We look after a group of schools. Staff now spray corridor floors by hand and stand at doors giving out hand sanitiser. We want a small disinfection robot with a spray arm that does both.

1. Volume is five a year. Parts should cost no more than 450 euros a robot, with no money for tooling.
2. It carries 2 litres of disinfectant and 0.5 litre of sanitiser. One person refills it without tools.
3. It sprays while driving at 0.3 m/s: at least 15 mL/m² on a lane at least 0.7 m wide. One filling treats a 90 m corridor.
4. It gives a hand about 2 mL of sanitiser within 2 seconds, untouched, and speaks a recorded message. The outlet is 650 to 850 mm above the floor, at least 100 mm ahead of the body, and can be re-aimed.
5. Floors are pale, with a dark guide line 40 mm wide, and have ramps of 1:12. It stops by itself at least 200 mm before walls and people.
6. Limits are 800 mm long, 600 mm wide, 900 mm high and 15 kg filled.
7. It runs on 12 V for 1.5 hours and charges from our 14 V, 1 A float chargers (plug 5.5 x 2.1 mm).
8. Pupils will knock it: 30 N down or 20 N sideways at the sanitiser outlet, briefly, and 100 N down on whatever sticks out furthest to the side. An emergency stop must take a 100 N blow.
9. The disinfectant is water-based and neutral; the sanitiser is alcohol. Neither may reach live parts.
10. The maker is a small technical workshop with wood, metal and plastics machines, a welding bench and an electronics bench. Local suppliers offer casting, moulding, forming, extrusion, plating and circuit boards.

**Design reasoning**

## What the corridor asks for

At 15 kg on a 1:12 ramp, with 3% assumed for rolling, the wheels must push 15 × 9.81 × (0.083 + 0.03) = 17 N. The lean on the outermost point is the hard load for the running gear, and the knock at the outlet is the hard load for the arm. Alcohol and water must stay apart from a battery in the same small box.

## Main choices

| Choice | Taken | Alternative | Why it loses |
|---|---|---|---|
| Running gear | Two driven wheels and a castor | Steered axle on four wheels | Adds a steering drive and linkage; three wheels always touch the floor |
| Sanitiser arm | Fixed mast, head tilted by hand | Powered arm | One fixed height suits 650 to 850 mm; motors and joints would eat the 450 euros |
| Cover | Flat and hot-bent ABS sheet | Moulded or thermoformed shell | Needs a tool, for five a year |
| Battery | Sealed lead, 12 V 7 Ah | Lithium pack | Lighter, but the owned float chargers suit lead, and 15 kg leaves room |
| Wheel support | Own bearings on a stub axle | Wheel on the gearbox shaft | Overloads the gearbox, as shown below |

## Wheels that survive a lean

The spray bar is the widest part. With 100 N near its end, the near tyre gains 100 × 441/340/2 + 100 × 249/284 = 153 N. With its share of the weight it carries about 200 N, 24 mm from the motor's face. The gearbox shaft allows 120 N at 10 mm.

So each wheel runs on two 6804 bearings on a hollow aluminium stub axle, one on each side of the tyre's middle. The motor's keyed shaft turns a quill inside the axle and gives only torque. With 60 N sideways at the tyre as well, the outer bearing takes 200 × 11.5/14 + 60 × 60/14 = 420 N, of about 2,300 N static.

The ramp needs 17/2 × 0.06 = 0.5 N·m a wheel; the 36 mm gear motor is rated at 1 N·m. A 120 mm tyre at 48 rpm gives 0.3 m/s. Upright pine blocks carry motor and axle under a 12 mm plywood deck.

## Spraying without a break

Five 0.3 mm nozzles pass 310 mL/min at 3 bar. The diaphragm pump gives 330 there, and its bypass valve returns the rest. At 0.3 m/s on 0.8 m that lays 310/60/0.24 = 21.5 mL/m². The nozzles sit 110 mm apart, about 484 mm up, and aim aft and 45 degrees down. Their 40 degree cones span about 0.94 m edge to edge; I count on 0.8 m.

The bar is thick aluminium tube, 16 mm outside and 6 inside, so that M5 threads hold in its wall. Two clamps grip it at 80 mm each side of the middle. At the first nozzle port outside a clamp, 100 N × 139 mm over about 300 mm³ gives 46 MPa.

## Wet rear, dry front

Tank, bottle and pumps stand in the rear; battery and controller stand in front. An ABS wall is cemented to the cover's sides and roof and presses a foam strip on the deck. Only the dose pump's motor, on a gasket, and an unbroken sanitiser hose, in a gland, pass through it. One tray lies under all the hose joints inside the cover, parts alcohol from the spray pump, and drains through the deck.

## A thin arm over the hand

The mast and boom are 10 x 10 x 1 mm aluminium tube, keyed and glued at the corner. An M4 tie rod 13 mm ahead of the mast joins the boom to the socket. Without the rod's help, 30 N at the outlet, 339 mm out at the worst tilt, gives 10.2 N·m. At the mast's weakest section, a peg hole that leaves 72 mm³, that is about 141 MPa; 6063-T6 yields at about 170. Sideways, 20 N twists the mast with 6.8 N·m: 6,800/(2 × 81) = 42 MPa in shear, and 76 beside the peg hole, where about 98 yields. Bending adds 20 × 234/98 = 48 MPa at the socket.

The head tilts 25 degrees each way between nylon washers. It weighs under 0.1 kg at about 40 mm, so it needs less than 0.04 N·m; the lock nut is set for about 0.1. A peristaltic pump at 100 mL/min gives 2 mL in 1.2 s, as a soft jet, because alcohol should not be misted.

## Reading the line and meeting a shoe

Five reflex probes at 32 mm pitch look at the floor, so a 40 mm line anywhere under them covers at least one. They hang low, where shoes and door stops hit them. The bar therefore swings on two friction hinges 106 mm above its board: 0.5 N·m lets it fold aft at about 5 N and give 106 × sin 70° = 100 mm. When the probes lose the floor, the robot halts.

The floor board must also get a tilt sensor, on a free input of the probes' converter; the model doesn't have it yet. Read at rest, it is to raise the collision limit for a start uphill. A folded bar would read as downhill, which raises nothing.

In reverse the bar bears on its stops. With 55 N near one end, that side's 8 mm hanger takes 85 N and 85 × 78/85 = 78 MPa.

## Materials and processes at five a year

| Pieces | Material | Process | What it asks of the shape |
|---|---|---|---|
| Deck, baffle, doubler, backing | Plywood | Routed | Flat outlines |
| Motor blocks; posts | Pine | Routed; sawn | Plain blocks, screws in pilot holes |
| Cover, splash wall | ABS 2 to 4 mm | Laser, some bent hot | Straight bends, bonded edges |
| Axles, hubs, drive flanges, head | Aluminium 6061 | Turned | Seats cut in one chucking where they can be |
| Mast, boom, rim | Aluminium 6063 | Sawn, drilled | Stock sections |
| Spray bar | Aluminium 6063 | Sawn, milled, tapped | A flat for each O-ring |
| Head yoke | Stainless 304 | Laser, bent | One thickness |
| Forks, floor bar, tray, socket, sensor box | PETG | Printed | A flat face to print on |
| Gaskets and seals | Foam | Laser | Flat |

Motors, bearings, tyres, castor, pumps, tank, bottle, couplings, valves, spray nozzles, sensors, speakers and switches are bought.

## Leads and hoses

Leads cross the deck in split bushes. The floor bar's seven wires hang in loops, so that it can fold. The cover joins the controller through three plugs of different sizes, which can't be swapped with one another. The stop button opens the relay that feeds motors and pumps. The sanitiser hose runs up the mast with slack under the boom for the head's tilt.

## Building and servicing

Castor, rim, drives and floor bar go on the deck first, then tray, pump, battery and boards. The cover is bonded on the bench with the splash wall inside and the mast clamped in its socket. It is lowered on and held by four screws from below. To refill, lift the hatch, part one self-sealing coupling and lift out the tank or bottle. A screwed side door reaches the fuse, boards and plugs.

## Check against the brief

| Need | Verdict |
|---|---|
| 450 euros, no tooling | Not costed; the fixed mast, sheet cover and stock sections serve it. The parts list must be priced before release |
| 2 L and 0.5 L, refilled without tools | Met: about 2.1 L and 0.55 L inside; hatch, couplings and caps open by hand |
| 15 mL/m² on 0.7 m | 21.5 on 0.8 m by calculation; pattern to be tested |
| 90 m a filling | Met: about 115 m for all 2 L, about 100 m down to the level switch |
| 2 mL within 2 s; message | Met by calculation once the greeting is over: 1.2 s; two speakers. Missed during the greeting, as the dose waits for its end. The control must let a hand start the dose then too, but give none to whatever halted the robot at the head: the sensor must first have been clear at rest |
| Outlet height and reach | Met at both ends of tilt: 714 to 754 mm high, at least 122 mm ahead of the rim |
| Guide line | To be tested |
| Ramp 1:12 | Torque met: 0.5 of 1 N·m. Starts on it missed as drawn: the two motors together draw about 0.9 A there and a start adds 0.2 A, which the level's limit of 1.05 A takes for a collision. The tilt sensor still to be added must raise the limit for a start with the slope, to 1.3 A on the full ramp: this would leave 1.3 − 0.9 − 0.2 = 0.2 A for extra weight in the start, with 1.05 − 0.9 = 0.15 A at full speed, where the level's limit holds again, and push an obstacle no harder than on the level. To be tested |
| Stop 200 mm short | To be tested: the halt is called with 265 mm left before the nozzle, less the stopping distance. Missed for things only at head height, which are seen within 120 mm, for things below or beside the front sensor's narrow beam, and in reverse, where nothing looks aft. Wide-beam rangers must cover the front up to the head, and the rear; reach and price have to be worked out |
| 800 x 600 x 900 mm | Met: 697 x 524 x 815 at the longest tilt |
| 15 kg filled | 9.4 kg dry by estimate, 11.9 filled; solid sheet and screws may add over 1 kg. To be weighed |
| 1.5 h on 12 V | 35 W × 1.5 h = 53 of 84 Wh; to be tested |
| Owned chargers | Plug and current met: 5.5 x 2.1 mm, and 1 A through a 2 A fuse. A full charge depends on the diode behind the socket, whose type must be fixed: a Schottky's 0.3 V leaves 13.7 V, and the battery floats at about 13.5 to 13.8 |
| Knocks and lean | Mast, spray bar and wheel bearings hold by calculation; clamps, bonded rear panel, wheel blocks, glued mast corner and printed socket to be tested. Missed for tipping: 20 N sideways at the outlet topples the robot if it lasts |
| 100 N on the stop | To be tested; a plywood cross bar backs the lid |
| Liquids off live parts | To be tested for leaks; the spray pump's motor stands in the wet rear, on 25 mm studs, where alcohol vapour can reach it: it must become a sealed, brushless one |

Weak spots to be cured:
- A steady sideways pull at the head, estimated at 11 N empty and 16 N full, tips the robot. The 20 N knock is covered for strength only. An anti-tip roller must stand well out on each side of the castor, just clear of the floor. Its place depends on that of the drive wheels: at 20 N an empty robot needs about 20 × 754/92 = 164 mm from its middle to the line it tips over, and the tyres stand at 142.
- With 100 N on the spray bar's end, an empty robot has little margin against tipping. The drive wheels must move out and aft, towards the bar's ends, with the tray's drains and the deck's vents kept clear of the motors; how far, for both loads, has to be worked out and may widen the deck.
- The castor meets a stair edge 79 mm before the floor probes do, so stairs must be closed off. Sensors looking down must sit ahead of the castor and behind the drive wheels, by more than the stopping distance, to be tested.

## Not yet ready for pupils

The anti-tip rollers, the moved drive wheels, the wide-beam rangers, the sensors for stairs, the tilt sensor, the sealed pump motor and the dose during the greeting are not in the model below yet. All of them hold up its release.

design.py (build123d, millimetres) builds the pieces and their assembly, and ends with product, the parts list, where each made piece names the folder of its shop programs. Its other words: bodies: what moves as one, the first standing still; joins: how the copies of a body hold; joints: a tree, each at 0 in the pose drawn; holds_by: the pair that keeps a setting, or hand, or load; stops: copies that meet at the end of a range; rolls: how it runs on the floor; cables: drawn only; order: each copy with the way it comes from, and how far; show: about six seconds of the product at work; along: threaded on before the wire is fixed; bends: pressed aside as the other moves; in_place: wound, tied or threaded where it sits; carries: the load of its use; yearly: how many are made in a year; spec: the ratings, loads, sizes and flows of such a product; drives: what moves each axis; tools: tool points with their payload. Part 1 of 4:

FILE: design.py
"""Corridor disinfection robot: two driven wheels, a castor, a spray bar and a mast with a hand nozzle.

The origin is on the floor under the middle of the deck. The robot faces -y; +x is its left.
"""
from math import cos, degrees, radians, sin, tan

from build123d import *


SIDES = (-1, 1)
UP, DOWN, FORE, AFT, LEFT, RIGHT = (0, 0, 1), (0, 0, -1), (0, -1, 0), (0, 1, 0), (1, 0, 0), (-1, 0, 0)
ON_BASE = (Align.CENTER, Align.CENTER, Align.MIN)
HANGING = (Align.CENTER, Align.CENTER, Align.MAX)

# Holes for screws
CLEAR = {2.2: 2.5, 2.5: 2.8, 3: 3.4, 3.5: 3.9, 4: 4.5, 6: 6.6}
PILOT = {2.2: 1.9, 2.5: 1.8, 2.9: 2.1, 3.5: 2.5, 4: 2.8, 5.5: 4}
RIM_HEAD, BLOCK_HEAD = 5, 8  # countersinks
PRINTED_FOOT = 4

# Deck and rim
DECK_W, DECK_L, DECK_T, DECK_Z = 348, 508, 12, 159
DECK_TOP = DECK_Z + DECK_T
RIM_H, RIM_FLANGE, RIM_T = 25, 15, 2
SIDE_RIM_SCREW, END_RIM_SCREW, RIM_PILOT_DEPTH = 175, 112, 16
# Each lead passes one split bush: its plug goes through the bare hole, and its wires are laid into the seats from the side
BUSH_D, BUSH_SQUEEZE, BUSH_BARB, BUSH_SEAT_R, BUSH_SLIT, DECK_WIRE, LEVEL_LEAD = 22, 1, 0.9, 6, 0.2, 1.8, 3
BUSH_PITCH = 45
BUSH_SEATS = [(BUSH_SEAT_R * cos(radians(a)), BUSH_SEAT_R * sin(radians(a))) for a in range(0, 360, BUSH_PITCH)]
VENT_D, VENT_X, VENT_Y = 22, 140, (52, 122, 192)  # heavy vapour and stray liquid fall out of the wet bay here
WET_BUSH, *DECK_VENTS = [(i * VENT_X, y) for i in SIDES for y in VENT_Y]
DECK_BUSHES = [(-96, -4), (96, -4), (-95, -135), WET_BUSH]

# Drive
WHEEL_D, TYRE_W, AXLE_Y = 120, 36, 153
AXLE_Z = WHEEL_D / 2
BLOCK_X, BLOCK_T, BLOCK_FRONT, BLOCK_BACK, BLOCK_Z = 108, 20, 108, 174, 37
BLOCK_SCREW_Y, BLOCK_SCREW_L = (123, 159), 45
KNEE_L, KNEE_H, KNEE_R, KNEE_SCREW_OUT, KNEE_SCREW_DOWN, KNEE_PILOT_DEPTH = 32, 46, 10, 20, 32, 10
MOTOR_X = BLOCK_X + BLOCK_T / 2
MOTOR_D, MOTOR_PCD, MOTOR_SCREWS, MOTOR_CLOCK = 36, 28, 4, 135  # 36 mm planetary gear motor face
GEARBOX_L, MOTOR_L, BOSS_D, BOSS_L = 40, 70, 20, 2
SHAFT_D, SHAFT_L, COLLAR_D, COLLAR_L = 8, 22, 11, 7
SHAFT_KEY, SHAFT_KEY_L, KEYWAY_TO = 2, 12, 5  # parallel key DIN 6885 2 x 2
BLOCK_EYE, BLOCK_BLEND = 28, 8  # the wood round the motor
# Each wheel runs on two sealed ball bearings on a hollow stub axle; the motor's shaft ends inside it and gives only torque
BEARING_BORE, BEARING_D, BEARING_W, BEARING_RINGS, BEARING_PLAY = 20, 32, 7, (23.8, 24.3), 0.01  # 6804-2RS, on a g6 seat and in an N7 bore
STUB_FLANGE_D, STUB_FLANGE_T, STUB_SHOULDER_D, STUB_BORE, STUB_L, STUB_CHAMFER = 70, 4, 22, 15, 33, 0.4
BOSS_PLAY, BOSS_SEAT_L = 0.04, 2.3  # the recess that centres the motor
BEARING_AT = (9, 23)  # from the motor's face; the tyre's middle lies between the two
CLIP_D, CLIP_T, CLIP_GROOVE_D, CLIP_GROOVE_W = 24, 1.2, 19, 1.3  # circlip DIN 471 20 x 1.2
CLIP_AT = BEARING_AT[1] + BEARING_W + 0.1
STUB_SCREW_R, STUB_SCREW_SPREAD, STUB_SCREW_HEAD = 29, 65, 7
STUB_SCREW_TURNS = [k * STUB_SCREW_SPREAD for k in (-1, 0, 1)]
HUB_OUT, HUB_D, HUB_L, HUB_FLANGE_T, HUB_BARREL_D = 7, 70, 28, 3, 60
HUB_X = MOTOR_X + HUB_OUT
HUB_RIB_D, HUB_SEAT_D, HUB_CHAMFER = 29, BEARING_D - 0.02, 0.5
HUB_SEATS = (BEARING_AT[0] + BEARING_W - HUB_OUT, HUB_L + HUB_OUT - BEARING_AT[1])  # their depths, inboard and outboard
HUB_WINDOWS, HUB_WINDOW_D, HUB_WINDOW_PCD = 6, 10, 46
DRIVE_T, DRIVE_PILOT_L, DRIVE_PILOT_PLAY = 3, 1.5, 0.03  # the drive flange, between hub and disc
QUILL_D, QUILL_L, QUILL_BORE_L, QUILL_RELIEF_D = 14, 27.5, 15.5, 11
DISC_X = HUB_X + HUB_L + DRIVE_T
DISC_T, DISC_PCD, DISC_SCREWS, DISC_THREAD, DISC_DRILL = 2, 52, 6, 8, 11
BEAD_SQUEEZE, BEAD_STRETCH = 3.2, 1  # the disc pinches the tyre's bead by a tenth
MOTOR_CAN, MOTOR_TIE_AT = 34.4, 60
TYRE_X = (HUB_X + HUB_FLANGE_T + DISC_X) / 2

# Castor
CASTOR_D, CASTOR_W, CASTOR_TREAD_R, SWIVEL_Y, TRAIL = 75, 32, 13, -217, 30
PAD_W, PAD_L, PAD_T, PADS = 90, 70, 15, 3
CASTOR_Z = DECK_Z - PADS * PAD_T
CASTOR_PLATE, CASTOR_HOLES = (74, 58, 2.5), (56, 40)  # castor plate 74 x 58, holes 56 x 40
CROWN_D, CROWN_DROP, FORK_IN, FORK_T, CASTOR_AXLE_D = 58, 10, 19, 2.5, 8
RIVET_D, RIVET_H = 16, 4
CASTOR_SCREW_L = 55
CASTOR_SCREWS = [(i * CASTOR_HOLES[0] / 2, SWIVEL_Y + j * CASTOR_HOLES[1] / 2) for i in SIDES for j in SIDES]

# Cover
COVER_W, COVER_L, COVER_TOP, WALL, SIDE_T, LID_T = 320, 480, 526, 2.5, 2, 3
SHOULDER_Z, BEVEL, PANEL_BEND_R, EAVE_W = 498, 35, 6, 24
LID_Z = COVER_TOP - LID_T
PANEL_H, SHOULDER_H = LID_Z - DECK_TOP, SHOULDER_Z - DECK_TOP
INSET = (PANEL_H - SHOULDER_H) * tan(radians(BEVEL))
LID_W = 284
SLOT_W, SLOT_H, SIDE_SLOT_Y = 48, 90, -13
EYE_D, EYE_X, EYE_Z = 60, 107, 380
POST, POST_H, POST_PILOT_DEPTH = 20, 320, 36
POST_X, POST_Y = COVER_W / 2 - SIDE_T - POST / 2, COVER_L / 2 - WALL - POST / 2
POSTS = [(i * POST_X, j * POST_Y) for i in SIDES for j in SIDES]
BAFFLE_W, BAFFLE_H, BAFFLE_T, BAFFLE_Y = 312, 100, 6, -POST_Y + POST / 2
BAFFLE_SCREW_Z, BAFFLE_PILOT_DEPTH, BAFFLE_WAIST, BAFFLE_WAIST_L = 35, 17, 36, 100
SPEAKER_D, SPEAKER_HOLE, SPEAKER_EARS = 50, 46, 66
HATCH_W, HATCH_L, HATCH_R, HATCH_Y, HATCH_GAP, FINGER_D = 250, 190, 25, 125, 0.5, 22  # tank and bottle lift straight out
LEDGE, LEDGE_L = 6, 236
DOOR_W, DOOR_H, DOOR_R, DOOR_AT = 140, 180, 10, (-124, 305)  # in the left panel: to fuse, boards and the cover's plugs
DOOR_LEDGE_W, DOOR_LEDGE_T, DOOR_SCREW_PITCH, INSERT_D = 24, 4, 140, 4
DOOR_SCREWS = [(i * (DOOR_W / 2 - LEDGE), j * DOOR_SCREW_PITCH / 2) for i in SIDES for j in SIDES]
LOUVRE_L, LOUVRE_W, LOUVRE_PITCH, LOUVRES, LOUVRE_AT = 70, 6, 12, 4, (83, 202)  # low in the rear panel, behind the bottle
# All controls are over the dry bay, 260 and more ahead of the nozzles
STOP_AT = (88, -10)  # x and y on the lid
ROCKER_AT, JACK_AT = (-150, 440), (-100, 440)  # y and z on the left panel
STOP_HOLE, ROCKER_HOLE, JACK_HOLE = 22.5, (19.2, 12.9), 8.2

# Spray bar
BAR_D, BAR_BORE, BAR_L, BAR_Z = 16, 6, 518, 494
PLUG_HEAD, PLUG_L, PLUG_PLAY = 3, 12, 0.1
NOZZLES, NOZZLE_PITCH, INLET_X, INLET_HOLE = 5, 110, -20, 13
# Five orifices pass 310 mL/min at 3 bar, which is what the pump gives; it runs without a break while the robot drives.
# At 0.3 m/s that lays 21 mL/m2 on a lane of 0.8 m, and a tankful does 115 m of corridor. The cones point aft and down, clear of the robot.
ORIFICE, NOZZLE_L, SPRAY_TILT = 0.3, 8, 45
SPRAY_WAY = (0, cos(radians(SPRAY_TILT)), -sin(radians(SPRAY_TILT)))
PORT_SEAT, PORT_FLAT = 6.8, 12  # a flat for each fitting's O-ring, from the bar's axis and along it
NOZZLE_X = [(k - NOZZLES // 2) * NOZZLE_PITCH for k in range(NOZZLES)]
CLAMP_X, CLAMP_W, CLAMP_H, CLAMP_T, CLAMP_GAP, CLAMP_BOLT = 80, 16, 44, 14, 0.6, 15
BAR_Y = COVER_L / 2 + CLAMP_T + CLAMP_GAP / 2
CLAMP_BOLTS = [(i * CLAMP_X, j * CLAMP_BOLT) for i in SIDES for j in SIDES]
BACKING_W, BACKING_H, PLY_T, INLET_REACH = 200, 48, 12, 22

# Mast
TUBE, TUBE_WALL, MAST_Y, BOOM_Z, PIVOT_Y, BOOM_NOSE = 10, 1, -85, 782, -358, 6
ROD_AHEAD, ROD_TOP, ROD_L = 13, 815, 345
HOSE_X, HOSE_AHEAD, HOSE_HOLE, HOSE_BEND = 7.5, 11, 5, 30
LEAD_X, LEAD_HOLE = -9.5, 8  # the sensors' plugs, 6.5 x 4 at most, pass it with the mast in place
MAST_WAYS = [(0, -ROD_AHEAD, CLEAR[4]), (HOSE_X, -HOSE_AHEAD, HOSE_HOLE), (LEAD_X, -HOSE_AHEAD, LEAD_HOLE)]  # rod, hose, leads
MAST_PLAY = 0.4
SOCKET_W, SOCKET_T, SOCKET_FLOOR, SOCKET_SCREWS, SOCKET_AHEAD, SPIGOT_D = 52, 28, 3, 38, 5, 34
JAW_W, JAW_H, JAW_T, JAW_ROOM, JAW_BOLTS, SOCKET_PLAY = 10, 21, 5, 0.5, 11, 0.2  # two bolts through the upright draw the jaw on it
JAW_MID = SOCKET_FLOOR + JAW_ROOM + JAW_H / 2
JAW_BOLT_Z = [JAW_MID + j * JAW_BOLTS / 2 for j in SIDES]
ROD_NUT = (4, 7, 3.2)
GASKET_T, GASKET_GAP, MAST_LEAD = 4, 2.8, 2
MAST_PLUG, MAST_PLUG_Z, MAST_PLUG_PITCH = (6.5, 4, 12), 445, 7  # PicoBlade pairs, mated, under the socket
HEAD_LEAD_X = (TUBE + MAST_LEAD) / 2 + 0.1
DOUBLER_L, SPINE_W, DOUBLER_BLEND, STOP_ROOM = 56, 60, 10, 34
SOCKET_Z, SPIGOT_TOP = LID_Z - PLY_T - SOCKET_T, LID_Z - GASKET_GAP
MAST_Z = SOCKET_Z + SOCKET_FLOOR
UPRIGHT_L, BOOM_L = BOOM_Z - MAST_Z, MAST_Y - PIVOT_Y + BOOM_NOSE
KEY, KEY_L, KEY_RELIEF, BOOM_PLUG_L = 7.8, 36, 1, 20
BOX, BOX_WALL, BOX_Z, BOX_FRONT, BOX_GAP, BACK_T = 38, 2, 600, 29, 0.3, 3
BOX_DEPTH = BOX_FRONT + TUBE / 2 - BOX_GAP
BOX_SCREWS, BOX_PEG, BOX_PEG_L, BOX_PEG_PLAY = (30, 30), 4, 2, 0.3
DOME_D, PIR_HOLES, PIR_BOSS, PIR_T = 23, 28.5, 4.6, 1.2  # HC-SR501 board, holes 28.5 apart
PIR_HEADER_X, PIR_PLUG_H = 10.5, 16.5  # the board stands on end, so that header and plug lie beside the rod

# Head
HEAD_TILT, HEAD_SWING, PIVOT_BORE = 42, 25, 3.1
HEAD_D, HEAD_L, HEAD_BACK, HEAD_CHAMFER, HEAD_PORT = 26, 25, 30, 2, -8
HEAD_THREAD, YOKE_THREAD, YOKE_DRILL = 8, 6, 9
EYELET_D, EYELET_L, EYELET_Y, EYELET_SEAT, EYELET_PLAY = 10, 7, 4.5, 10, 0.1  # the hand sensor beside the nozzle
HEAD_HOLE_Z, HEAD_LEAD_HOLE, HEAD_LEAD_Z = 18.5, 6.5, 16.8  # the sensor's plug, 5.5 x 3.2, passes the hole; then it is filled with silicone
YOKE_T, YOKE_R, YOKE_EYE, YOKE_H, YOKE_RISE, WASHER_T = 1.5, 1.5, 7.5, 13, 3, 0.5
YOKE_IN = TUBE + 2 * WASHER_T
YOKE_SCREWS = (YOKE_RISE - 3, YOKE_RISE + 3)
STOP_PIN_D, STOP_PIN_L, STOP_PIN_R, STOP_PLAY = 2, 14, 6, 0.2
JET_D, JET_L, JET_TIP_D, JET_TAPER = 8, 16, 5, 4
JET_THREAD, JET_RELIEF, JET_NECK, JET_BORE, JET_ORIFICE, JET_LAND = 7, 2, 3.8, 2, 1, 4  # M5

# Floor sensor bar
FLOOR_Y, FLOOR_Z, FLOOR_L, FLOOR_W, FLOOR_H, FLOOR_CHAMFER = -108, 40, 224, 33, 13, 5
FLOOR_SKIRT, FLOOR_PLAY, FLOOR_ROOM, FLOOR_RIB = 2, 0.3, (190, 24, 9), 14  # the skirt shrouds the board's edge
FLOOR_BOARD, FLOOR_CORNER, PCB_T, PROBES, PROBE_PITCH, FLOOR_PLUG_X = (194, 28), 10, 1.6, 5, 32, -80
PROBE, PROBE_LENSES = (5, 9, 8), 4.4
PROBE_X = [(k - PROBES // 2) * PROBE_PITCH for k in range(PROBES)]
HANGER_X, HANGER, HANGER_THREAD, HANGER_DRILL, HANGER_SEAT, HANGER_TAIL = 48, 8, 11, 14, 4, 6
# The hangers turn on friction hinges. Met by a shoe or a door stop, the bar folds aft at about 5 N and gives 100 mm; its probes lose
# the floor, which halts the robot, and it is set back against its stops by hand. The robot reverses only at a creep.
HINGE_DROP, HINGE_SWING, HINGE_CHEEK, HINGE_FOOT, HINGE_SCREW_Y = 13, 70, 4, (-24, 28), (-18, 22)
HINGE_STOP_T, HINGE_STOP_DOWN, HINGE_BACK_STOP = 8, (14, 24), (9, 15)  # how far along the hanger each stop bears
HINGE_Z, HANGER_Z = DECK_Z - HINGE_DROP, FLOOR_Z + FLOOR_H - HANGER_SEAT
HANGER_L, HINGE_IN = HINGE_Z + HANGER_TAIL - HANGER_Z, HANGER + 2 * WASHER_T

# Rangers behind the slots
SHEET_T, SHEET_R = 1.5, 1.5
RANGER_Z, RANGER_BACK, RANGER_EARS = 237, 14.5, 37  # GP2Y0A21 ears, 37 apart
BRACKET_W, BRACKET_STEM, BRACKET_NECK, BRACKET_H, BRACKET_FOOT, VISOR = 46, 18, 56, 80, 32, 10
BRACKET_SCREWS = (13, 25)
RANGER_SEATS = [Pos(-COVER_W / 2 + RANGER_BACK, SIDE_SLOT_Y, DECK_TOP),
                Pos(0, -COVER_L / 2 + RANGER_BACK, DECK_TOP) * Rot(0, 0, 90),
                Pos(COVER_W / 2 - RANGER_BACK, SIDE_SLOT_Y, DECK_TOP) * Rot(0, 0, 180)]

# Dry bay
BATTERY, BATTERY_Y, POCKET_DEPTH, POCKET_PLAY = (151, 65, 94), -35, 3, 1  # 12 V 7 Ah block
BATTERY_TOP = DECK_TOP - POCKET_DEPTH + BATTERY[2]
STRAP_W, STRAP_FOOT, STRAP_SCREW, FOAM_L, FOAM_T, FOAM_GAP = 20, 18, 11, 60, 6, 4.5
BATTERY_SPAN = 156
BOARD, BOARD_CORNER, BOARD_Y, BOARD_HOLES, SPACER_L = (130, 96), 3, -137, (120, 86), 8
BOARD_Z = DECK_TOP + SPACER_L
BOARD_SCREWS = [(i * BOARD_HOLES[0] / 2, BOARD_Y + j * BOARD_HOLES[1] / 2) for i in SIDES for j in SIDES]
FUSE_AT, FUSE_HOLES = (112, -80), 42
# The controller's plugs: x, y on the board, turn, pins, pitch
PLUGS = {"supply": (46, 40, 0, 2, 3.96), "cover power": (24, 40, 0, 4, 3.96), "cover signal": (23, -41, 0, 10, 2.5),
         "spray pump": (-8, 41, 0, 2, 2.5), "dose pump": (6, 41, 0, 2, 2.5), "level": (-33, 41, 0, 3, 2.5),
         "right ranger": (-47, 41, 0, 3, 2.5), "front ranger": (0, -41, 0, 3, 2.5), "left ranger": (46, -41, 0, 3, 2.5),
         "left motor": (57, -2, 90, 2, 2.5), "right motor": (57, -18, 90, 2, 2.5), "floor": (-58, 0, 90, 7, 2.5)}
PLUG_H = {2.5: 10, 3.96: 16}  # JST XH and VH, mated

# Wet bay
# The tank holds water with 0.2% of a neutral quaternary ammonium disinfectant, never bleach; the bottle holds alcohol hand rub.
# One tray lies under every joint. Its divider parts the alcohol from the pump, and each half drains through the deck to the floor.
# The splash wall is cemented into the cover, to both sides and the roof, and its foot presses a foam strip on the deck.
# No liquid joint lies ahead of it: only the dose motor, on a gasket, and the unbroken mast hose, in a gland, pass through.
SPLASH_Y, SPLASH_FOOT, SEAL_W, SEAL_GAP = 29, 12, 8, 4.2
SPLASH_Z = DECK_TOP + SEAL_GAP
SPLASH_W, SPLASH_H = COVER_W - 2 * SIDE_T, LID_Z - SIDE_T - SPLASH_Z
GLAND_Z, GLAND_D, GLAND_HOLE, GLAND_FLATS, GLAND_L, GLAND_THREAD, GLAND_NUT = 445, 12, 12.2, 15, 20, 8, (17, 5)  # cable gland M12 x 1.5
DOSER_GASKET_T, DOSER_GASKET_GAP = 3, 2
TRAY_Y, TRAY_W, TRAY_L, TRAY_H, TRAY_WALL, TRAY_FLOOR, TRAY_R = 133, 248, 202, 18, 1.6, 1.6, 8
NEST_T, NEST_PLAY, NEST_H, CLEAT, DIVIDER_H, WEEP = 2, 0.5, 50, 24, 80, (8, 5)
STUD_D, STUD_H, TRAY_SCREWS = 10, 12, [(-108, 44), (108, 220)]
DRAIN_D, DRAIN_BORE, DRAIN_L, DRAIN_SPIGOT, DRAIN_PLAY, DRAINS = 30, 23, 18, 26.4, 0.3, [(i * 72, 201) for i in SIDES]
TANK, TANK_X, TANK_Y, TANK_WALL, TANK_R = (150, 110, 140), -36, 112, 1.5, 12
NECK_D, SMALL_NECK_D, NECK_H, NECK_OUT, HANDLE, HANDLE_BAR, CAP_PORT = 42, 28, 16, 42, (86, 44), 12, 14
BOTTLE, BOTTLE_R = (66, 66, 140), 8
DIVIDER_X = TANK_X + TANK[0] / 2 + NEST_PLAY + NEST_T / 2
BOTTLE_X = DIVIDER_X + NEST_T / 2 + NEST_PLAY + BOTTLE[0] / 2
FILLER_X, PICKUP_X = TANK_X + NECK_OUT, TANK_X - NECK_OUT
TANK_Z = DECK_TOP + TRAY_FLOOR
TANK_RIM, BOTTLE_RIM = TANK_Z + TANK[2] + NECK_H, TANK_Z + BOTTLE[2] + NECK_H
LEVEL_D, LEVEL_T, LEVEL_UP = 28, 17, 19  # capacitive switch XKC-Y25: it senses through the tank's wall
LEVEL_Y = TANK_Y - TANK[1] / 2 - NEST_PLAY
PUMP_X, PUMP_Y, PUMP_LIFT, PUMP_AXIS, PUMP_PORTS, PUMP_PORT_TOP, PUMP_FEET = INLET_X, 201, 25, 29, 24, 68, (-64, -26)
PUMP_SCREWS = [(PUMP_X + x, PUMP_Y + j * 24) for x in PUMP_FEET for j in SIDES]
DOSER_X, DOSER_Z, DOSER_HOLE, DOSER_EARS, DOSER_PORTS, DOSER_OUT, DOSER_PORT_TOP = 95, 290, 29, 48.5, 16, 12, 30
DOSER_FLANGE_D, DOSER_EAR_W, DOSER_MOTOR_D, DOSER_MOTOR_L = 40, 10, 28, 41
BIG_HOSE, SMALL_HOSE, HOSE_IN, VALVE_L = (6, 4), (4, 2.5), 10, 26
COUPLING_L, COUPLING_GRIP, COUPLING_NOSE = 48, 14, 12

BATTERY_STRAP_SCREWS = [(i * (BATTERY_SPAN / 2 + STRAP_SCREW), BATTERY_Y) for i in SIDES]
RANGER_FOOT_SCREWS = [((p := (seat * Pos(x, 0)).position).X, p.Y) for seat in RANGER_SEATS for x in BRACKET_SCREWS]
SHEET_SCREWS = BATTERY_STRAP_SCREWS + RANGER_FOOT_SCREWS
FUSE_SCREWS = [(FUSE_AT[0] + i * FUSE_HOLES / 2, FUSE_AT[1]) for i in SIDES]
KNEE_SCREWS = [(i * BLOCK_X, BLOCK_BACK + KNEE_SCREW_OUT) for i in SIDES]
BLOCK_SCREWS = [(i * BLOCK_X, y) for i in SIDES for y in BLOCK_SCREW_Y]
HANGERS = [(i * HANGER_X, FLOOR_Y) for i in SIDES]
HINGE_SCREWS = [(x, y + shift) for x, y in HANGERS for shift in HINGE_SCREW_Y]
DECK_PILOTS = SHEET_SCREWS + TRAY_SCREWS + PUMP_SCREWS + FUSE_SCREWS + KNEE_SCREWS + HINGE_SCREWS
# Pilot holes in the deck's edges: x, y and the way out
RIM_SCREWS = [(i * DECK_W / 2, j * SIDE_RIM_SCREW, (i, 0, 0)) for i in SIDES for j in SIDES] + \
             [(i * END_RIM_SCREW, j * DECK_L / 2, (0, j, 0)) for j in SIDES for i in SIDES]


def facing(point, way):
    """A place at point whose z runs along way."""
    return Plane(origin=point, z_dir=way).location


def fold(line, thickness, radius):
    """The section, in XZ, of a sheet that is bent along this middle line with this inner radius."""
    with BuildSketch(Plane.XZ) as section:
        with BuildLine():
            FilletPolyline(line, radius=radius + thickness / 2)
        trace(line_width=thickness)
    return section.sketch


# ---------------------------------------------------------------- Deck

def make_deck():
    with BuildPart() as deck:
        with BuildSketch():
            Rectangle(DECK_W, DECK_L)
        extrude(amount=DECK_T)
        top = Plane.XY.offset(DECK_T)
        with BuildSketch(top):  # the battery's seat
            with Locations((0, BATTERY_Y)):
                RectangleRounded(BATTERY[0] + POCKET_PLAY, BATTERY[1] + POCKET_PLAY, 4.5)
        extrude(amount=-POCKET_DEPTH, mode=Mode.SUBTRACT)
        for places, d in ((DECK_PILOTS, PILOT[3.5]), (BOARD_SCREWS, PILOT[2.9]),
                          (POSTS, CLEAR[4]), (CASTOR_SCREWS, PILOT[5.5]), (DECK_BUSHES, BUSH_D), (DECK_VENTS, VENT_D), (DRAINS, DRAIN_D + 1)):
            with Locations(top), Locations(*places):
                Hole(d / 2)
        with Locations(top), Locations(*BLOCK_SCREWS):
            CounterSinkHole(CLEAR[4] / 2, BLOCK_HEAD / 2, counter_sink_angle=90)
        with Locations(*[facing((x, y, DECK_T / 2), way) for x, y, way in RIM_SCREWS]):
            Hole(PILOT[2.5] / 2, RIM_PILOT_DEPTH)
    return deck.part


def rim(length, screw):
    """Angle 25 x 15 x 2 along x, mitred; the flange runs along y and the skirt along z."""
    with BuildPart() as strip:
        with BuildSketch(Plane.YZ):
            Rectangle(RIM_FLANGE, RIM_T, align=Align.MIN)
            Rectangle(RIM_T, RIM_H, align=Align.MIN)
        extrude(amount=length / 2, both=True)
        for i in SIDES:
            split(bisect_by=Plane((i * length / 2, 0, 0), z_dir=(-i, -1, 0)))
        with Locations(*[facing((i * screw, 0, RIM_T + DECK_T / 2), FORE) for i in SIDES]):
            CounterSinkHole(CLEAR[2.5] / 2, RIM_HEAD / 2, counter_sink_angle=90)
    return strip.part


def make_side_rim():
    return rim(DECK_L + 2 * RIM_T, SIDE_RIM_SCREW)


def make_end_rim():
    return rim(DECK_W + 2 * RIM_T, END_RIM_SCREW)


# ---------------------------------------------------------------- Drive (flat pieces: origin on the axle, x aft, y up)

def make_motor_block():
    top, back = DECK_Z - AXLE_Z, BLOCK_BACK - AXLE_Y
    with BuildPart() as block:
        with BuildSketch() as side:
            with Locations((BLOCK_FRONT - AXLE_Y, BLOCK_Z - AXLE_Z)):
                Rectangle(BLOCK_BACK - BLOCK_FRONT, DECK_Z - BLOCK_Z, align=Align.MIN)
            Circle(BLOCK_EYE)
            fillet(side.vertices().filter_by(lambda v: abs(Vector(v).length - BLOCK_EYE) < 0.01 and v.X < BLOCK_EYE - 1 and (v.X < 0 or v.Y > 0)), BLOCK_BLEND)
        extrude(amount=BLOCK_T)
        Hole(MOTOR_D / 2 + 0.5)
        with Locations(*[Rot(0, 0, MOTOR_CLOCK + turn) * Pos(STUB_SCREW_R, 0) for turn in STUB_SCREW_TURNS]):
            Hole(PILOT[3.5] / 2)
        with Locations(*[facing((y - AXLE_Y, top, BLOCK_T / 2), AFT) for y in BLOCK_SCREW_Y]):
            Hole(PILOT[4] / 2, POST_PILOT_DEPTH)
        with Locations(facing((back, top - KNEE_SCREW_DOWN, BLOCK_T / 2), LEFT)):
            Hole(PILOT[3.5] / 2, KNEE_PILOT_DEPTH)
    return block.part


def make_block_knee():
    """Braces the motor block against the deck; the origin is in the corner between them."""
    with BuildPart() as knee:
        with BuildSketch() as side:
            Rectangle(KNEE_L, KNEE_H, align=(Align.MIN, Align.MAX))
            fillet(side.vertices().group_by(Axis.X)[-1].sort_by(Axis.Y)[0], KNEE_R)
        extrude(amount=BLOCK_T)
        for seat, way in (((KNEE_SCREW_OUT, -PRINTED_FOOT), FORE), ((PRINTED_FOOT, -KNEE_SCREW_DOWN), LEFT)):
            plane = Plane((*seat, BLOCK_T / 2), x_dir=UP, z_dir=way)
            with BuildSketch(plane):  # a teardrop for the screw's head
                Circle(4)
                Rectangle(4, 4, rotation=-45, align=Align.MIN)
            extrude(amount=KNEE_H, mode=Mode.SUBTRACT)
            with Locations(plane):
                Hole(CLEAR[3.5] / 2)
    return knee.part


def make_stub_axle():
    """Carries the wheel's bearings, and the motor on its back; the origin is on the motor's face."""
    with BuildPart() as axle:
        Cylinder(STUB_FLANGE_D / 2, STUB_FLANGE_T, align=ON_BASE)
        Cylinder(STUB_SHOULDER_D / 2, BEARING_AT[0], align=ON_BASE)
        Cylinder((BEARING_BORE - BEARING_PLAY) / 2, STUB_L, align=ON_BASE)
        chamfer(axle.edges().sort_by(Axis.Z)[-1], STUB_CHAMFER)
        with BuildSketch(Plane.XY.offset(CLIP_AT)):
            Circle(BEARING_BORE)
            Circle(CLIP_GROOVE_D / 2, mode=Mode.SUBTRACT)
        extrude(amount=CLIP_GROOVE_W, mode=Mode.SUBTRACT)
        with Locations(facing((0, 0, 0), DOWN)):
            CounterBoreHole(STUB_BORE / 2, (BOSS_D + BOSS_PLAY) / 2, BOSS_SEAT_L)
        chamfer(axle.faces().sort_by(Axis.Z)[0].edges(), STUB_CHAMFER)
        with PolarLocations(MOTOR_PCD / 2, MOTOR_SCREWS):
            Hole(CLEAR[3] / 2)
        with Locations(*[Rot(0, 0, turn) * Pos(STUB_SCREW_R, 0, STUB_FLANGE_T) for turn in STUB_SCREW_TURNS]):
            CounterSinkHole(CLEAR[3.5] / 2, STUB_SCREW_HEAD / 2, counter_sink_angle=90)
    return axle.part


def make_wheel_hub():
    with BuildPart() as hub:
        Cylinder(HUB_D / 2, HUB_FLANGE_T, align=ON_BASE)
        Cylinder(HUB_BARREL_D / 2, HUB_L, align=ON_BASE)
        for face, depth in zip((facing((0, 0, 0), DOWN), Pos(0, 0, HUB_L)), HUB_SEATS):  # a bearing on each side of a rib
            with Locations(face):
                CounterBoreHole(HUB_RIB_D / 2, HUB_SEAT_D / 2, depth)
        ends = hub.edges().filter_by(GeomType.CIRCLE).group_by(Axis.Z)
        chamfer(ends[0] + ends[-1], HUB_CHAMFER)
        with Locations((0, 0, HUB_L)), PolarLocations(DISC_PCD / 2, DISC_SCREWS, 30):
            Hole(1.5, DISC_THREAD)
            Hole(1.25, DISC_DRILL)
        with PolarLocations(HUB_WINDOW_PCD / 2, HUB_WINDOWS):
            Hole(HUB_WINDOW_D / 2)
    return hub.part


def make_drive_flange():
    """Its quill reaches through the stub axle and slides on the motor's keyed shaft; the origin is on the hub's outer face."""
    with BuildPart() as flange:
        Cylinder(HUB_BARREL_D / 2, DRIVE_T, align=ON_BASE)
        Cylinder((HUB_SEAT_D - DRIVE_PILOT_PLAY) / 2, DRIVE_PILOT_L, align=HANGING)
        Cylinder(QUILL_D / 2, QUILL_L, align=HANGING)
        with Locations((0, 0, DRIVE_T)):
            CounterBoreHole(SHAFT_D / 2, QUILL_RELIEF_D / 2, DRIVE_T + QUILL_L - QUILL_BORE_L)  # 8 H7 for the motor's shaft
        ends = flange.faces().sort_by(Axis.Z)
        chamfer(ends[0].edges() + ends[-1].outer_wire().edges(), HUB_CHAMFER)
        with Locations((0, 0, -QUILL_L)):
            Box(KEYWAY_TO, SHAFT_KEY, QUILL_BORE_L, align=(Align.MIN, Align.CENTER, Align.MIN), mode=Mode.SUBTRACT)
        with PolarLocations(DISC_PCD / 2, DISC_SCREWS, 30):
            Hole(CLEAR[3] / 2)
    return flange.part


def make_hub_disc():
    with BuildPart() as disc:
        Cylinder(HUB_D / 2, DISC_T, align=ON_BASE)
        with PolarLocations(DISC_PCD / 2, DISC_SCREWS, 30):
            Hole(CLEAR[3] / 2)
    return disc.part


def make_tyre():
    bead = HUB_L + DRIVE_T - HUB_FLANGE_T
    with BuildPart() as tyre:
        with BuildSketch(Plane.XZ) as section:
            with Locations((HUB_D / 2 + 0.5, 0)):
                Rectangle((WHEEL_D - HUB_D) / 2 - 0.5, TYRE_W, align=(Align.MIN, Align.CENTER))
            corners = section.vertices().group_by(Axis.X)
            fillet(corners[-1], 15)
            fillet(section.vertices().group_by(Axis.X)[0], (TYRE_W - bead) / 2)
            with Locations(((HUB_BARREL_D - BEAD_STRETCH) / 2, 0)):  # the bead as sold
                Rectangle(10, bead + BEAD_SQUEEZE, align=(Align.MIN, Align.CENTER))
        revolve(axis=Axis.Z)
    return tyre.part


def make_gear_motor():
    """The origin is where the shaft leaves the face. The shaft runs in two ball bearings."""
    with BuildPart() as motor:
        Cylinder(MOTOR_D / 2, GEARBOX_L, align=HANGING)
        Cylinder(MOTOR_CAN / 2, MOTOR_L, align=HANGING)
        fillet(motor.edges().sort_by(Axis.Z)[0], 1.5)
        Cylinder(5, MOTOR_L + 3, align=HANGING)
        with PolarLocations(MOTOR_PCD / 2, MOTOR_SCREWS):
            Hole(1.5, 5)
        with Locations(*[(0, j * 12, -MOTOR_L) for j in SIDES]):
            Box(3, 1, 5, align=HANGING)
        Cylinder(BOSS_D / 2, BOSS_L, align=ON_BASE)
        with Locations((0, 0, BOSS_L)):
            Hole(COLLAR_D / 2 + 0.02, BOSS_L + 10)
    return motor.part


def make_motor_shaft():
    """The key carries the torque; nothing clamps the shaft along its axis."""
    with BuildPart() as shaft:
        Cylinder(SHAFT_D / 2 - 0.01, SHAFT_L, align=ON_BASE)
        chamfer(shaft.edges().sort_by(Axis.Z)[-1], 0.4)
        with Locations((0, 0, COLLAR_L)):
            Cylinder(COLLAR_D / 2, COLLAR_L + 10, align=HANGING)
        with BuildSketch(Plane.YZ):
            with Locations((0, (COLLAR_L + SHAFT_L) / 2)):
                SlotOverall(SHAFT_KEY_L, SHAFT_KEY - 0.02, rotation=90)
        extrude(amount=KEYWAY_TO - 0.2)
    return shaft.part


# ---------------------------------------------------------------- Castor (origin on the swivel, on top of the plate)

def make_castor_pad():
    with BuildPart() as pad:
        Box(PAD_W, PAD_L, PAD_T, align=ON_BASE)
        with GridLocations(*CASTOR_HOLES, 2, 2):
            Hole(PILOT[5.5] / 2)
    return pad.part


def make_castor_plate():
    with BuildPart() as plate:
        with BuildSketch():
            RectangleRounded(*CASTOR_PLATE[:2], 7)
            with GridLocations(*CASTOR_HOLES, 2, 2):
                Circle(CLEAR[6] / 2, mode=Mode.SUBTRACT)
        extrude(amount=-CASTOR_PLATE[2])
        Cylinder(CROWN_D / 2 - 1, CROWN_DROP - 3, align=HANGING)  # upper race
        fillet(plate.edges().sort_by(Axis.Z)[0], 2)
        Cylinder(5, CROWN_DROP + 6.1, align=HANGING)  # kingpin
        with Locations((0, 0, -CROWN_DROP - 6.1)):
            Cylinder(13, 3, align=HANGING)  # lower race
    return plate.part


def make_castor_fork():
    axle, out = CASTOR_D / 2 - CASTOR_Z, FORK_IN + FORK_T
    front = -CROWN_D / 2 + 10  # the legs run out of the crown's rim
    with BuildPart() as fork:
        with BuildSketch(Plane.YZ):  # the legs, seen from the side
            with BuildLine():
                Polyline((front, -CROWN_DROP - 8), (front, -CROWN_DROP), (TRAIL + 13, -CROWN_DROP - 1), (TRAIL + 13, axle))
                CenterArc((TRAIL, axle), 13, 0, -150)
                RadiusArc((TRAIL - 13 * cos(radians(30)), axle - 13 * sin(radians(30))), (front, -CROWN_DROP - 8), -160)
            make_face()
        extrude(amount=out, both=True)
        with Locations((0, 0, -CROWN_DROP + 3)):
            Cylinder(CROWN_D / 2 - 2, 3, align=HANGING)
        with Locations((0, 0, -CROWN_DROP)):
            Cylinder(CROWN_D / 2, 8, align=HANGING)
        fillet(fork.edges().filter_by(GeomType.CIRCLE).filter_by(lambda e: abs(e.radius - CROWN_D / 2 + 2) < 0.01).sort_by(Axis.Z)[-1], 1.5)
        with Locations((0, TRAIL + 2, -CROWN_DROP - 6)):
            Box(2 * FORK_IN, 100, 100, align=HANGING, mode=Mode.SUBTRACT)
        Hole(5.05)
        with Locations(facing((0, TRAIL, axle), LEFT)):  # the riveted axle
            Cylinder(CASTOR_AXLE_D / 2, 2 * out)
        with BuildPart() as heads:
            with Locations(*[facing((i * out, TRAIL, axle), (i, 0, 0)) for i in SIDES]):
                Cylinder(RIVET_D / 2, RIVET_H, align=ON_BASE)
            rims = heads.edges().filter_by(GeomType.CIRCLE).sort_by(Axis.X)
            fillet([rims[0], rims[-1]], RIVET_H - 0.5)
    return fork.part


def make_castor_wheel():
    with BuildPart() as wheel:
        Cylinder(CASTOR_D / 2, CASTOR_W)
        fillet(wheel.edges().filter_by(GeomType.CIRCLE), CASTOR_TREAD_R)
        with Locations(*[(0, 0, i * CASTOR_W / 2) for i in SIDES]):
            Cylinder(CASTOR_D / 2 - CASTOR_TREAD_R - 2, 6, mode=Mode.SUBTRACT)
        Cylinder(9, 2 * FORK_IN - 0.4)
        Hole(CASTOR_AXLE_D / 2 + 0.05)
    return wheel.part


# ---------------------------------------------------------------- Cover

KNEE_OF_PANEL = SHOULDER_H - SIDE_T / 2 * tan(radians(BEVEL / 2))
PANEL_LINE = [(0, SIDE_T / 2), (KNEE_OF_PANEL, SIDE_T / 2),
              (PANEL_H - SIDE_T / 2, SIDE_T / 2 + (PANEL_H - SIDE_T / 2 - KNEE_OF_PANEL) * tan(radians(BEVEL))),
              (PANEL_H - SIDE_T / 2, INSET + EAVE_W)]


def make_right_panel():
    """x runs up the wall, y forward and z inward."""
    with BuildPart() as panel:
        extrude(fold(PANEL_LINE, SIDE_T, PANEL_BEND_R), amount=COVER_L / 2 - WALL, both=True)
        with BuildSketch():
            with Locations((0, -SIDE_SLOT_Y)):
                SlotOverall(2 * SLOT_H, SLOT_W)
        extrude(amount=SIDE_T, mode=Mode.SUBTRACT)
    return panel.part


def make_left_panel():
    """x runs up the wall, y aft and z inward."""
    with BuildPart() as panel:
        add(mirror(make_right_panel(), about=Plane.XZ, mode=Mode.PRIVATE))
        with BuildSketch():
            with Locations((-DECK_TOP, 0)):
                with Locations(DOOR_AT[::-1]):
                    RectangleRounded(DOOR_H, DOOR_W, DOOR_R)
                with Locations(ROCKER_AT[::-1]):
                    Rectangle(*ROCKER_HOLE[::-1])
                with Locations(JACK_AT[::-1]):
                    Circle(JACK_HOLE / 2)
        extrude(amount=SIDE_T, mode=Mode.SUBTRACT)
    return panel.part


def make_door():
    with BuildPart() as door:
        with BuildSketch():
            RectangleRounded(DOOR_W - 2 * HATCH_GAP, DOOR_H - 2 * HATCH_GAP, DOOR_R - HATCH_GAP)
        extrude(amount=SIDE_T)
        with Locations(*DOOR_SCREWS):
            Hole(CLEAR[3] / 2)
    return door.part


def make_door_ledge():
    """Half of it is bonded behind the panel; the other half takes two of the door's inserts."""
    with BuildPart() as ledge:
        with BuildSketch():
            RectangleRounded(DOOR_LEDGE_W, DOOR_H, 2)
        extrude(amount=DOOR_LEDGE_T)
        with Locations((LEDGE, 0)), GridLocations(0, DOOR_SCREW_PITCH, 1, 2):
            Hole(INSERT_D / 2)
    return ledge.part


def end_outline():
    with BuildSketch() as outline:
        Polygon((-COVER_W / 2, 0), (COVER_W / 2, 0), (COVER_W / 2, SHOULDER_H), (COVER_W / 2 - INSET, PANEL_H),
                (INSET - COVER_W / 2, PANEL_H), (-COVER_W / 2, SHOULDER_H), align=None)
        fillet(outline.vertices().group_by(Axis.Y)[1], PANEL_BEND_R + SIDE_T)
    return outline.sketch


def make_front_panel():
    with BuildPart() as panel:
        extrude(end_outline(), amount=WALL)
        with BuildSketch():
            SlotOverall(2 * SLOT_H, SLOT_W, rotation=90)
            with Locations(*[(i * EYE_X, EYE_Z - DECK_TOP) for i in SIDES]):
                Circle(EYE_D / 2)
        extrude(amount=WALL, mode=Mode.SUBTRACT)
    return panel.part


def make_rear_panel():
    with BuildPart() as panel:
        extrude(end_outline(), amount=WALL)
        with Locations((0, BAR_Z - DECK_TOP)):
            with Locations(*CLAMP_BOLTS):
                Hole(CLEAR[4] / 2)
            with Locations((INLET_X, 0)):
                Hole(INLET_HOLE / 2)
        with BuildSketch():
            with Locations((LOUVRE_AT[0], LOUVRE_AT[1] - DECK_TOP)), GridLocations(0, LOUVRE_PITCH, 1, LOUVRES):
                SlotOverall(LOUVRE_L, LOUVRE_W)
        extrude(amount=WALL, mode=Mode.SUBTRACT)
    return panel.part


def mast_ways(play=MAST_PLAY, shift=0):
    """The openings for upright, tie rod, hose and sensor leads, about the upright's axis."""
    with BuildSketch() as ways:
        with Locations((shift, 0)):
            Rectangle(TUBE + play, TUBE + play)
        for x, y, d in MAST_WAYS:
            with Locations((x, y)):
                Circle(d / 2)
    return ways.sketch


def make_lid():
    with BuildPart() as lid:
        with BuildSketch():
            Rectangle(LID_W, COVER_L)
            with Locations((0, HATCH_Y)):
                RectangleRounded(HATCH_W, HATCH_L, HATCH_R, mode=Mode.SUBTRACT)
            with Locations(STOP_AT):
                Circle(STOP_HOLE / 2, mode=Mode.SUBTRACT)
        extrude(amount=LID_T)
        extrude(Pos(0, MAST_Y) * mast_ways(), amount=LID_T, mode=Mode.SUBTRACT)
    return lid.part


def make_hatch():
    with BuildPart() as hatch:
        with BuildSketch():
            RectangleRounded(HATCH_W - 2 * HATCH_GAP, HATCH_L - 2 * HATCH_GAP, HATCH_R - HATCH_GAP)
        extrude(amount=LID_T)
        with Locations((0, HATCH_L / 4)):  # also the wet bay's air inlet
            Hole(FINGER_D / 2)
    return hatch.part


def make_hatch_ledge():
    """One lies under each end of the hatch; its sides rest on the panels' eaves."""
    with BuildPart() as ledge:
        Box(LEDGE_L, 2 * LEDGE, SIDE_T, align=ON_BASE)
    return ledge.part


def make_corner_post():
    with BuildPart() as post:
        Box(POST, POST, POST_H, align=ON_BASE)
        Hole(PILOT[4] / 2, POST_PILOT_DEPTH)
    return post.part


def make_baffle_post():
    with BuildPart() as post:
        add(make_corner_post())
        with Locations(*[facing((0, POST / 2, EYE_Z - DECK_TOP + j * BAFFLE_SCREW_Z), AFT) for j in SIDES]):
            Hole(PILOT[3.5] / 2, BAFFLE_PILOT_DEPTH)
    return post.part


def make_baffle():
    with BuildPart() as baffle:
        with BuildSketch():
            Rectangle(BAFFLE_W, BAFFLE_H)
            with GridLocations(0, BAFFLE_H, 1, 2):
                RectangleRounded(BAFFLE_WAIST_L, BAFFLE_H - BAFFLE_WAIST, 10, mode=Mode.SUBTRACT)
        extrude(amount=BAFFLE_T)
        with GridLocations(2 * EYE_X, 0, 2, 1):
            Hole(SPEAKER_HOLE / 2)
            with GridLocations(0, SPEAKER_EARS, 1, 2):
                Hole(CLEAR[3] / 2)
        with GridLocations(2 * POST_X, 2 * BAFFLE_SCREW_Z, 2, 2):
            Hole(CLEAR[3.5] / 2)
    return baffle.part


def make_doubler():
    """A spine from the front panel carries the mast, and a cross bar backs the stop button. The origin is on the socket's middle."""
    middle = MAST_Y - SOCKET_AHEAD
    front, bar = WALL - COVER_L / 2 - middle, STOP_AT[1] - middle
    with BuildPart() as doubler:
        with BuildSketch() as plan:
            with Locations((0, front)):
                Rectangle(SPINE_W, bar - front, align=(Align.CENTER, Align.MIN))
            with Locations((0, bar)):
                Rectangle(LEDGE_L, DOUBLER_L)
            fillet(plan.vertices().group_by(Axis.Y)[1].sort_by(Axis.X)[1:3], DOUBLER_BLEND)
        extrude(amount=PLY_T)
        Hole(SPIGOT_D / 2 + 0.2)
        with GridLocations(SOCKET_SCREWS, SOCKET_SCREWS, 2, 2):
            Hole(PILOT[3.5] / 2)
        with Locations((STOP_AT[0], bar)):
            Hole(STOP_ROOM / 2)
    return doubler.part


def make_backing():
    with BuildPart() as backing:
        Box(BACKING_W, BACKING_H, PLY_T, align=ON_BASE)
        with Locations(*CLAMP_BOLTS):
            Hole(CLEAR[4] / 2)
        with Locations((INLET_X, 0)):  # the inlet's collet stands proud of the wood
            Hole(INLET_REACH / 2)
    return backing.part


# ---------------------------------------------------------------- Spray bar

def make_spray_bar():
    with BuildPart() as bar:
        with BuildSketch(Plane((0, 0, 0), x_dir=SPRAY_WAY, z_dir=LEFT)):
            Circle(BAR_D / 2)
            Circle(BAR_BORE / 2, mode=Mode.SUBTRACT)
        extrude(amount=BAR_L / 2, both=True)
        ports = [(x, Vector(SPRAY_WAY)) for x in NOZZLE_X] + [(INLET_X, Vector(FORE))]
        with Locations(*[Plane(Vector(x, 0, 0) + way * PORT_SEAT, x_dir=LEFT, z_dir=way).location for x, way in ports]):
            Box(PORT_FLAT, BAR_D, BAR_D, align=ON_BASE, mode=Mode.SUBTRACT)
            Cylinder(2.5, PORT_SEAT, align=HANGING, mode=Mode.SUBTRACT)  # M5 ports
    return bar.part


def make_bar_plug():
    with BuildPart() as plug:
        Cylinder(BAR_D / 2, PLUG_HEAD, align=HANGING)
        Cylinder((BAR_BORE - PLUG_PLAY) / 2, PLUG_L, align=ON_BASE)
        chamfer(plug.edges().sort_by(Axis.Z)[-1], 0.5)
    return plug.part

def make_bar_clamp():
    """Half a clamp; the bar lies along x, over the split face."""
    with BuildPart() as clamp:
        with BuildSketch():
            RectangleRounded(CLAMP_W, CLAMP_H, 3)
        extrude(amount=CLAMP_T)
        with Locations(facing((0, 0, CLAMP_T + CLAMP_GAP / 2), LEFT)):
            Hole(BAR_D / 2)
        with GridLocations(0, 2 * CLAMP_BOLT, 1, 2):
            Hole(CLEAR[4] / 2)
    return clamp.part


# ---------------------------------------------------------------- Mast

def mitred_tube(length):
    """Square tube along x from a mitre through the origin; the short side is +y."""
    with BuildPart() as tube:
        with BuildSketch(Plane.YZ.offset(-TUBE)):
            Rectangle(TUBE, TUBE)
            Rectangle(TUBE - 2 * TUBE_WALL, TUBE - 2 * TUBE_WALL, mode=Mode.SUBTRACT)
        extrude(amount=length + TUBE)
        split(bisect_by=Plane((0, 0, 0), z_dir=(1, -1, 0)))
    return tube.part


def make_upright():
    with BuildPart() as upright:
        add(mitred_tube(UPRIGHT_L))
        with Locations(facing((BOOM_Z - BOX_Z, -TUBE / 2, 0), FORE)):  # sets the sensor box's height
            Hole(BOX_PEG / 2, TUBE / 2)
        with Locations(*[(BOOM_Z - SOCKET_Z - z, 0) for z in JAW_BOLT_Z]):
            Hole(CLEAR[3] / 2)
    return upright.part


def make_boom():
    with BuildPart() as boom:
        add(mitred_tube(BOOM_L))
        with Locations(facing((ROD_AHEAD, 0, 0), AFT)):
            Hole(CLEAR[4] / 2)
        with Locations((BOOM_L - BOOM_NOSE, 0)):
            Hole(PIVOT_BORE / 2)
        with Locations((BOOM_L - BOOM_NOSE - STOP_PIN_R, 0)):
            Hole(STOP_PIN_D / 2)
    return boom.part


def make_corner_key():
    with BuildPart() as key:
        with BuildSketch() as shape:
            with Locations((-KEY / 2, -KEY / 2)):
                Rectangle(KEY_L, KEY, align=Align.MIN)
                Rectangle(KEY, KEY_L, align=Align.MIN)
            chamfer(shape.vertices().group_by(Axis.X)[-1] + shape.vertices().group_by(Axis.Y)[-1], 0.8)
            with Locations((KEY / 2 + KEY_RELIEF / 2, KEY / 2 + KEY_RELIEF / 2)):  # clears the mitre
                Circle(KEY_RELIEF, mode=Mode.SUBTRACT)
        extrude(amount=KEY / 2, both=True)
        with Locations(facing((ROD_AHEAD, 0, 0), AFT)):
            Hole(CLEAR[4] / 2)
    return key.part


def make_boom_plug():
    """Closes the boom and backs its walls at the pivot, which is the origin."""
    with BuildPart() as plug:
        with BuildSketch() as shape:
            with Locations((BOOM_NOSE, 0)):
                Rectangle(BOOM_PLUG_L, KEY, align=(Align.MAX, Align.CENTER))
            chamfer(shape.vertices().group_by(Axis.X)[0], 0.8)
        extrude(amount=KEY / 2, both=True)
        Hole(CLEAR[3] / 2)
        with Locations((-STOP_PIN_R, 0)):
            Hole(STOP_PIN_D / 2 + 0.2)
    return plug.part


def make_mast_socket():
    with BuildPart() as socket:
        with BuildSketch():
            with Locations((0, -SOCKET_AHEAD)):
                RectangleRounded(SOCKET_W, SOCKET_W, 6)
                with GridLocations(SOCKET_SCREWS, SOCKET_SCREWS, 2, 2):
                    Circle(CLEAR[3.5] / 2, mode=Mode.SUBTRACT)
        extrude(amount=SOCKET_T)
        with Locations((0, -SOCKET_AHEAD)):
            Cylinder(SPIGOT_D / 2, SPIGOT_TOP - SOCKET_Z, align=ON_BASE)
        chamfer(socket.edges().sort_by(Axis.Z)[-1], 0.8)
        extrude(mast_ways(SOCKET_PLAY, -SOCKET_PLAY / 2), amount=SOCKET_T + PLY_T, mode=Mode.SUBTRACT)
        chamfer(socket.edges().group_by(Axis.Z)[-1].filter_by(GeomType.LINE), 0.6)
        Box(TUBE + 1, TUBE + 1, SOCKET_FLOOR, align=ON_BASE)
        with Locations((-TUBE / 2, 0, JAW_MID)):  # the jaw's window
            Box(SOCKET_W, JAW_W + MAST_PLAY, JAW_H + 2 * JAW_ROOM, align=(Align.MAX, Align.CENTER, Align.CENTER), mode=Mode.SUBTRACT)
        with Locations(*[facing((0, 0, z), LEFT) for z in JAW_BOLT_Z]):
            Hole(CLEAR[3] / 2)
        with BuildSketch(Plane.XY.offset(SPIGOT_TOP - SOCKET_Z)):  # holds the nut that the rod's lock nut is tightened against
            with Locations((0, -ROD_AHEAD)):
                RegularPolygon(ROD_NUT[1] / 2 + 0.15, 6, major_radius=False)
        extrude(amount=-ROD_NUT[2], mode=Mode.SUBTRACT)
    return socket.part


def make_mast_jaw():
    with BuildPart() as jaw:
        Box(JAW_H, JAW_W, JAW_T)
        with GridLocations(JAW_BOLTS, 0, 2, 1):
            Hole(CLEAR[3] / 2)
    return jaw.part


def make_mast_gasket():
    """Foam between socket and lid: it keeps drips from the boards, and hose and leads from the lid's edges. It stretches round the leads' plugs."""
    with BuildPart() as gasket:
        with BuildSketch():
            with Locations((0, -SOCKET_AHEAD)):
                Circle(SPIGOT_D / 2)
            Rectangle(TUBE, TUBE, mode=Mode.SUBTRACT)
            for (x, y, _), d in zip(MAST_WAYS, (4, SMALL_HOSE[0], 1.5 * MAST_LEAD)):
                with Locations((x, y)):
                    Circle(d / 2, mode=Mode.SUBTRACT)
        extrude(amount=GASKET_T)
    return gasket.part


def make_sensor_box():
    """Stands on its front face; y is up and z runs aft."""
    with BuildPart() as box:
        with BuildSketch():
            RectangleRounded(BOX, BOX, 1.5)
        extrude(amount=BOX_DEPTH)
        with BuildSketch(Plane.XY.offset(BOX_WALL)):
            Rectangle(BOX - 2 * BOX_WALL, BOX - 2 * BOX_WALL)
            with GridLocations(*BOX_SCREWS, 2, 2):
                Rectangle(5, 5, mode=Mode.SUBTRACT)
        extrude(amount=BOX_DEPTH, mode=Mode.SUBTRACT)
        Hole(DOME_D / 2 + 0.2)
        with Locations((0, 0, BOX_WALL)), GridLocations(0, PIR_HOLES + 1, 1, 2):  # bosses, joined to roof and floor
            Box(5, 6, PIR_BOSS, align=ON_BASE)
        with Locations((0, 0, BOX_WALL + PIR_BOSS)), GridLocations(0, PIR_HOLES, 1, 2):
            Cylinder(PILOT[2.2] / 2, PIR_BOSS + 1.2, align=HANGING, mode=Mode.SUBTRACT)
        with Locations((0, 0, BOX_DEPTH)), GridLocations(*BOX_SCREWS, 2, 2):
            Hole(PILOT[2.2] / 2, 8)
        rod, hose, cable = MAST_WAYS
        for way, holes in ((FORE, (rod, hose, cable)), (AFT, (rod, hose, (HEAD_LEAD_X, 0, MAST_LEAD + 1)))):  # floor, then roof
            for x, y, d in holes:
                with Locations(facing((-x, 0, BOX_FRONT + y), way)):
                    Cylinder(d / 2, BOX, align=ON_BASE, mode=Mode.SUBTRACT)
        with Locations((0, 0, BOX_FRONT)):  # the upright's seat
            Box(TUBE + MAST_PLAY, 2 * BOX, TUBE, mode=Mode.SUBTRACT)
    return box.part


def make_box_back():
    with BuildPart() as back:
        with BuildSketch():
            RectangleRounded(BOX, BOX, 1.5)
        extrude(amount=BACK_T)
        with GridLocations(*BOX_SCREWS, 2, 2):
            Hole(CLEAR[2.2] / 2)
        Cylinder((BOX_PEG - BOX_PEG_PLAY) / 2, BOX_PEG_L, align=HANGING)
        chamfer(back.edges().sort_by(Axis.Z)[0], 0.4)
    return back.part


# ---------------------------------------------------------------- Head

YOKE_MID = (YOKE_IN + YOKE_T) / 2
YOKE_LINE = [(-YOKE_MID, HEAD_BACK + YOKE_EYE), (-YOKE_MID, YOKE_T / 2), (YOKE_MID, YOKE_T / 2), (YOKE_MID, HEAD_BACK + YOKE_EYE)]


def make_head_yoke():
    """Its base lies on the head's back; the cheeks run along z to the pivot, and y is the head's top."""
    pivot, straight, notch = (0, HEAD_BACK), 6, STOP_PIN_D + 2 * STOP_PLAY
    swing = HEAD_SWING - degrees(STOP_PLAY / STOP_PIN_R)
    first = 90 + HEAD_TILT - swing
    with BuildPart() as yoke:
        extrude(fold(YOKE_LINE, YOKE_T, YOKE_R), amount=YOKE_H, both=True)
        with BuildSketch(Plane.YZ):  # the cheeks' outline
            Polygon((YOKE_RISE - YOKE_H / 2, 0), (YOKE_RISE + YOKE_H / 2, 0), (YOKE_RISE + YOKE_H / 2, straight), (YOKE_EYE, HEAD_BACK),
                    (-YOKE_EYE, HEAD_BACK), (YOKE_RISE - YOKE_H / 2, straight), align=None)
            with Locations(pivot):
                Circle(YOKE_EYE)
                Circle(1.6, mode=Mode.SUBTRACT)
            for r in (STOP_PIN_R, YOKE_EYE + 0.5):  # the notch for the stop pin
                SlotArc(Edge.make_circle(r, Plane((*pivot, 0)), first, first + 2 * swing), notch, mode=Mode.SUBTRACT)
            with Locations(pivot), PolarLocations(STOP_PIN_R + 2, 2, first, 2 * swing, endpoint=True):
                SlotCenterToCenter(4, notch, mode=Mode.SUBTRACT)
        extrude(amount=YOKE_IN, both=True, mode=Mode.INTERSECT)
        with Locations(*[(0, y) for y in YOKE_SCREWS]):
            Hole(CLEAR[3] / 2, 2 * YOKE_T)
    return yoke.part


def make_head():
    """Runs along z from its back; y is its top."""
    with BuildPart() as head:
        Cylinder(HEAD_D / 2, HEAD_L, align=ON_BASE)
        chamfer(head.edges().sort_by(Axis.Z)[-1], HEAD_CHAMFER)
        with Locations((0, HEAD_PORT)):
            Hole(2.1)
        with Locations(facing((0, HEAD_PORT, 0), DOWN), (0, HEAD_PORT, HEAD_L)):  # M5 ports
            Cylinder(2.5, HEAD_THREAD, align=HANGING, mode=Mode.SUBTRACT)
        with Locations(*[facing((0, y, 0), DOWN) for y in YOKE_SCREWS]):
            Hole(1.5, YOKE_THREAD)
            Hole(1.25, YOKE_DRILL)
        with Locations((0, EYELET_Y, HEAD_L)):  # the hand sensor's seat
            Hole((EYELET_D + EYELET_PLAY) / 2, EYELET_SEAT)
        with Locations(facing((0, HEAD_D / 2, HEAD_HOLE_Z), AFT)):  # its lead leaves at the top
            Hole(HEAD_LEAD_HOLE / 2, HEAD_D / 2 - EYELET_Y)
    return head.part


def make_hand_nozzle():
    """Lays one dose in the palm as a soft jet: alcohol is not misted."""
    with BuildPart() as jet:
        with BuildSketch(Plane.XZ):
            Polygon((JET_BORE / 2, -JET_THREAD), (2, -JET_THREAD), (2.5, 0.5 - JET_THREAD), (2.5, -JET_RELIEF), (JET_NECK / 2, -JET_RELIEF), (JET_NECK / 2, 0),
                    (JET_D / 2, 0), (JET_D / 2, JET_L - JET_TAPER), (JET_TIP_D / 2, JET_L), (JET_ORIFICE / 2, JET_L),
                    (JET_ORIFICE / 2, JET_L - JET_LAND), (JET_BORE / 2, JET_L - JET_LAND - (JET_BORE - JET_ORIFICE) / 2 / tan(radians(59))), align=None)
        revolve(axis=Axis.Z)
    return jet.part
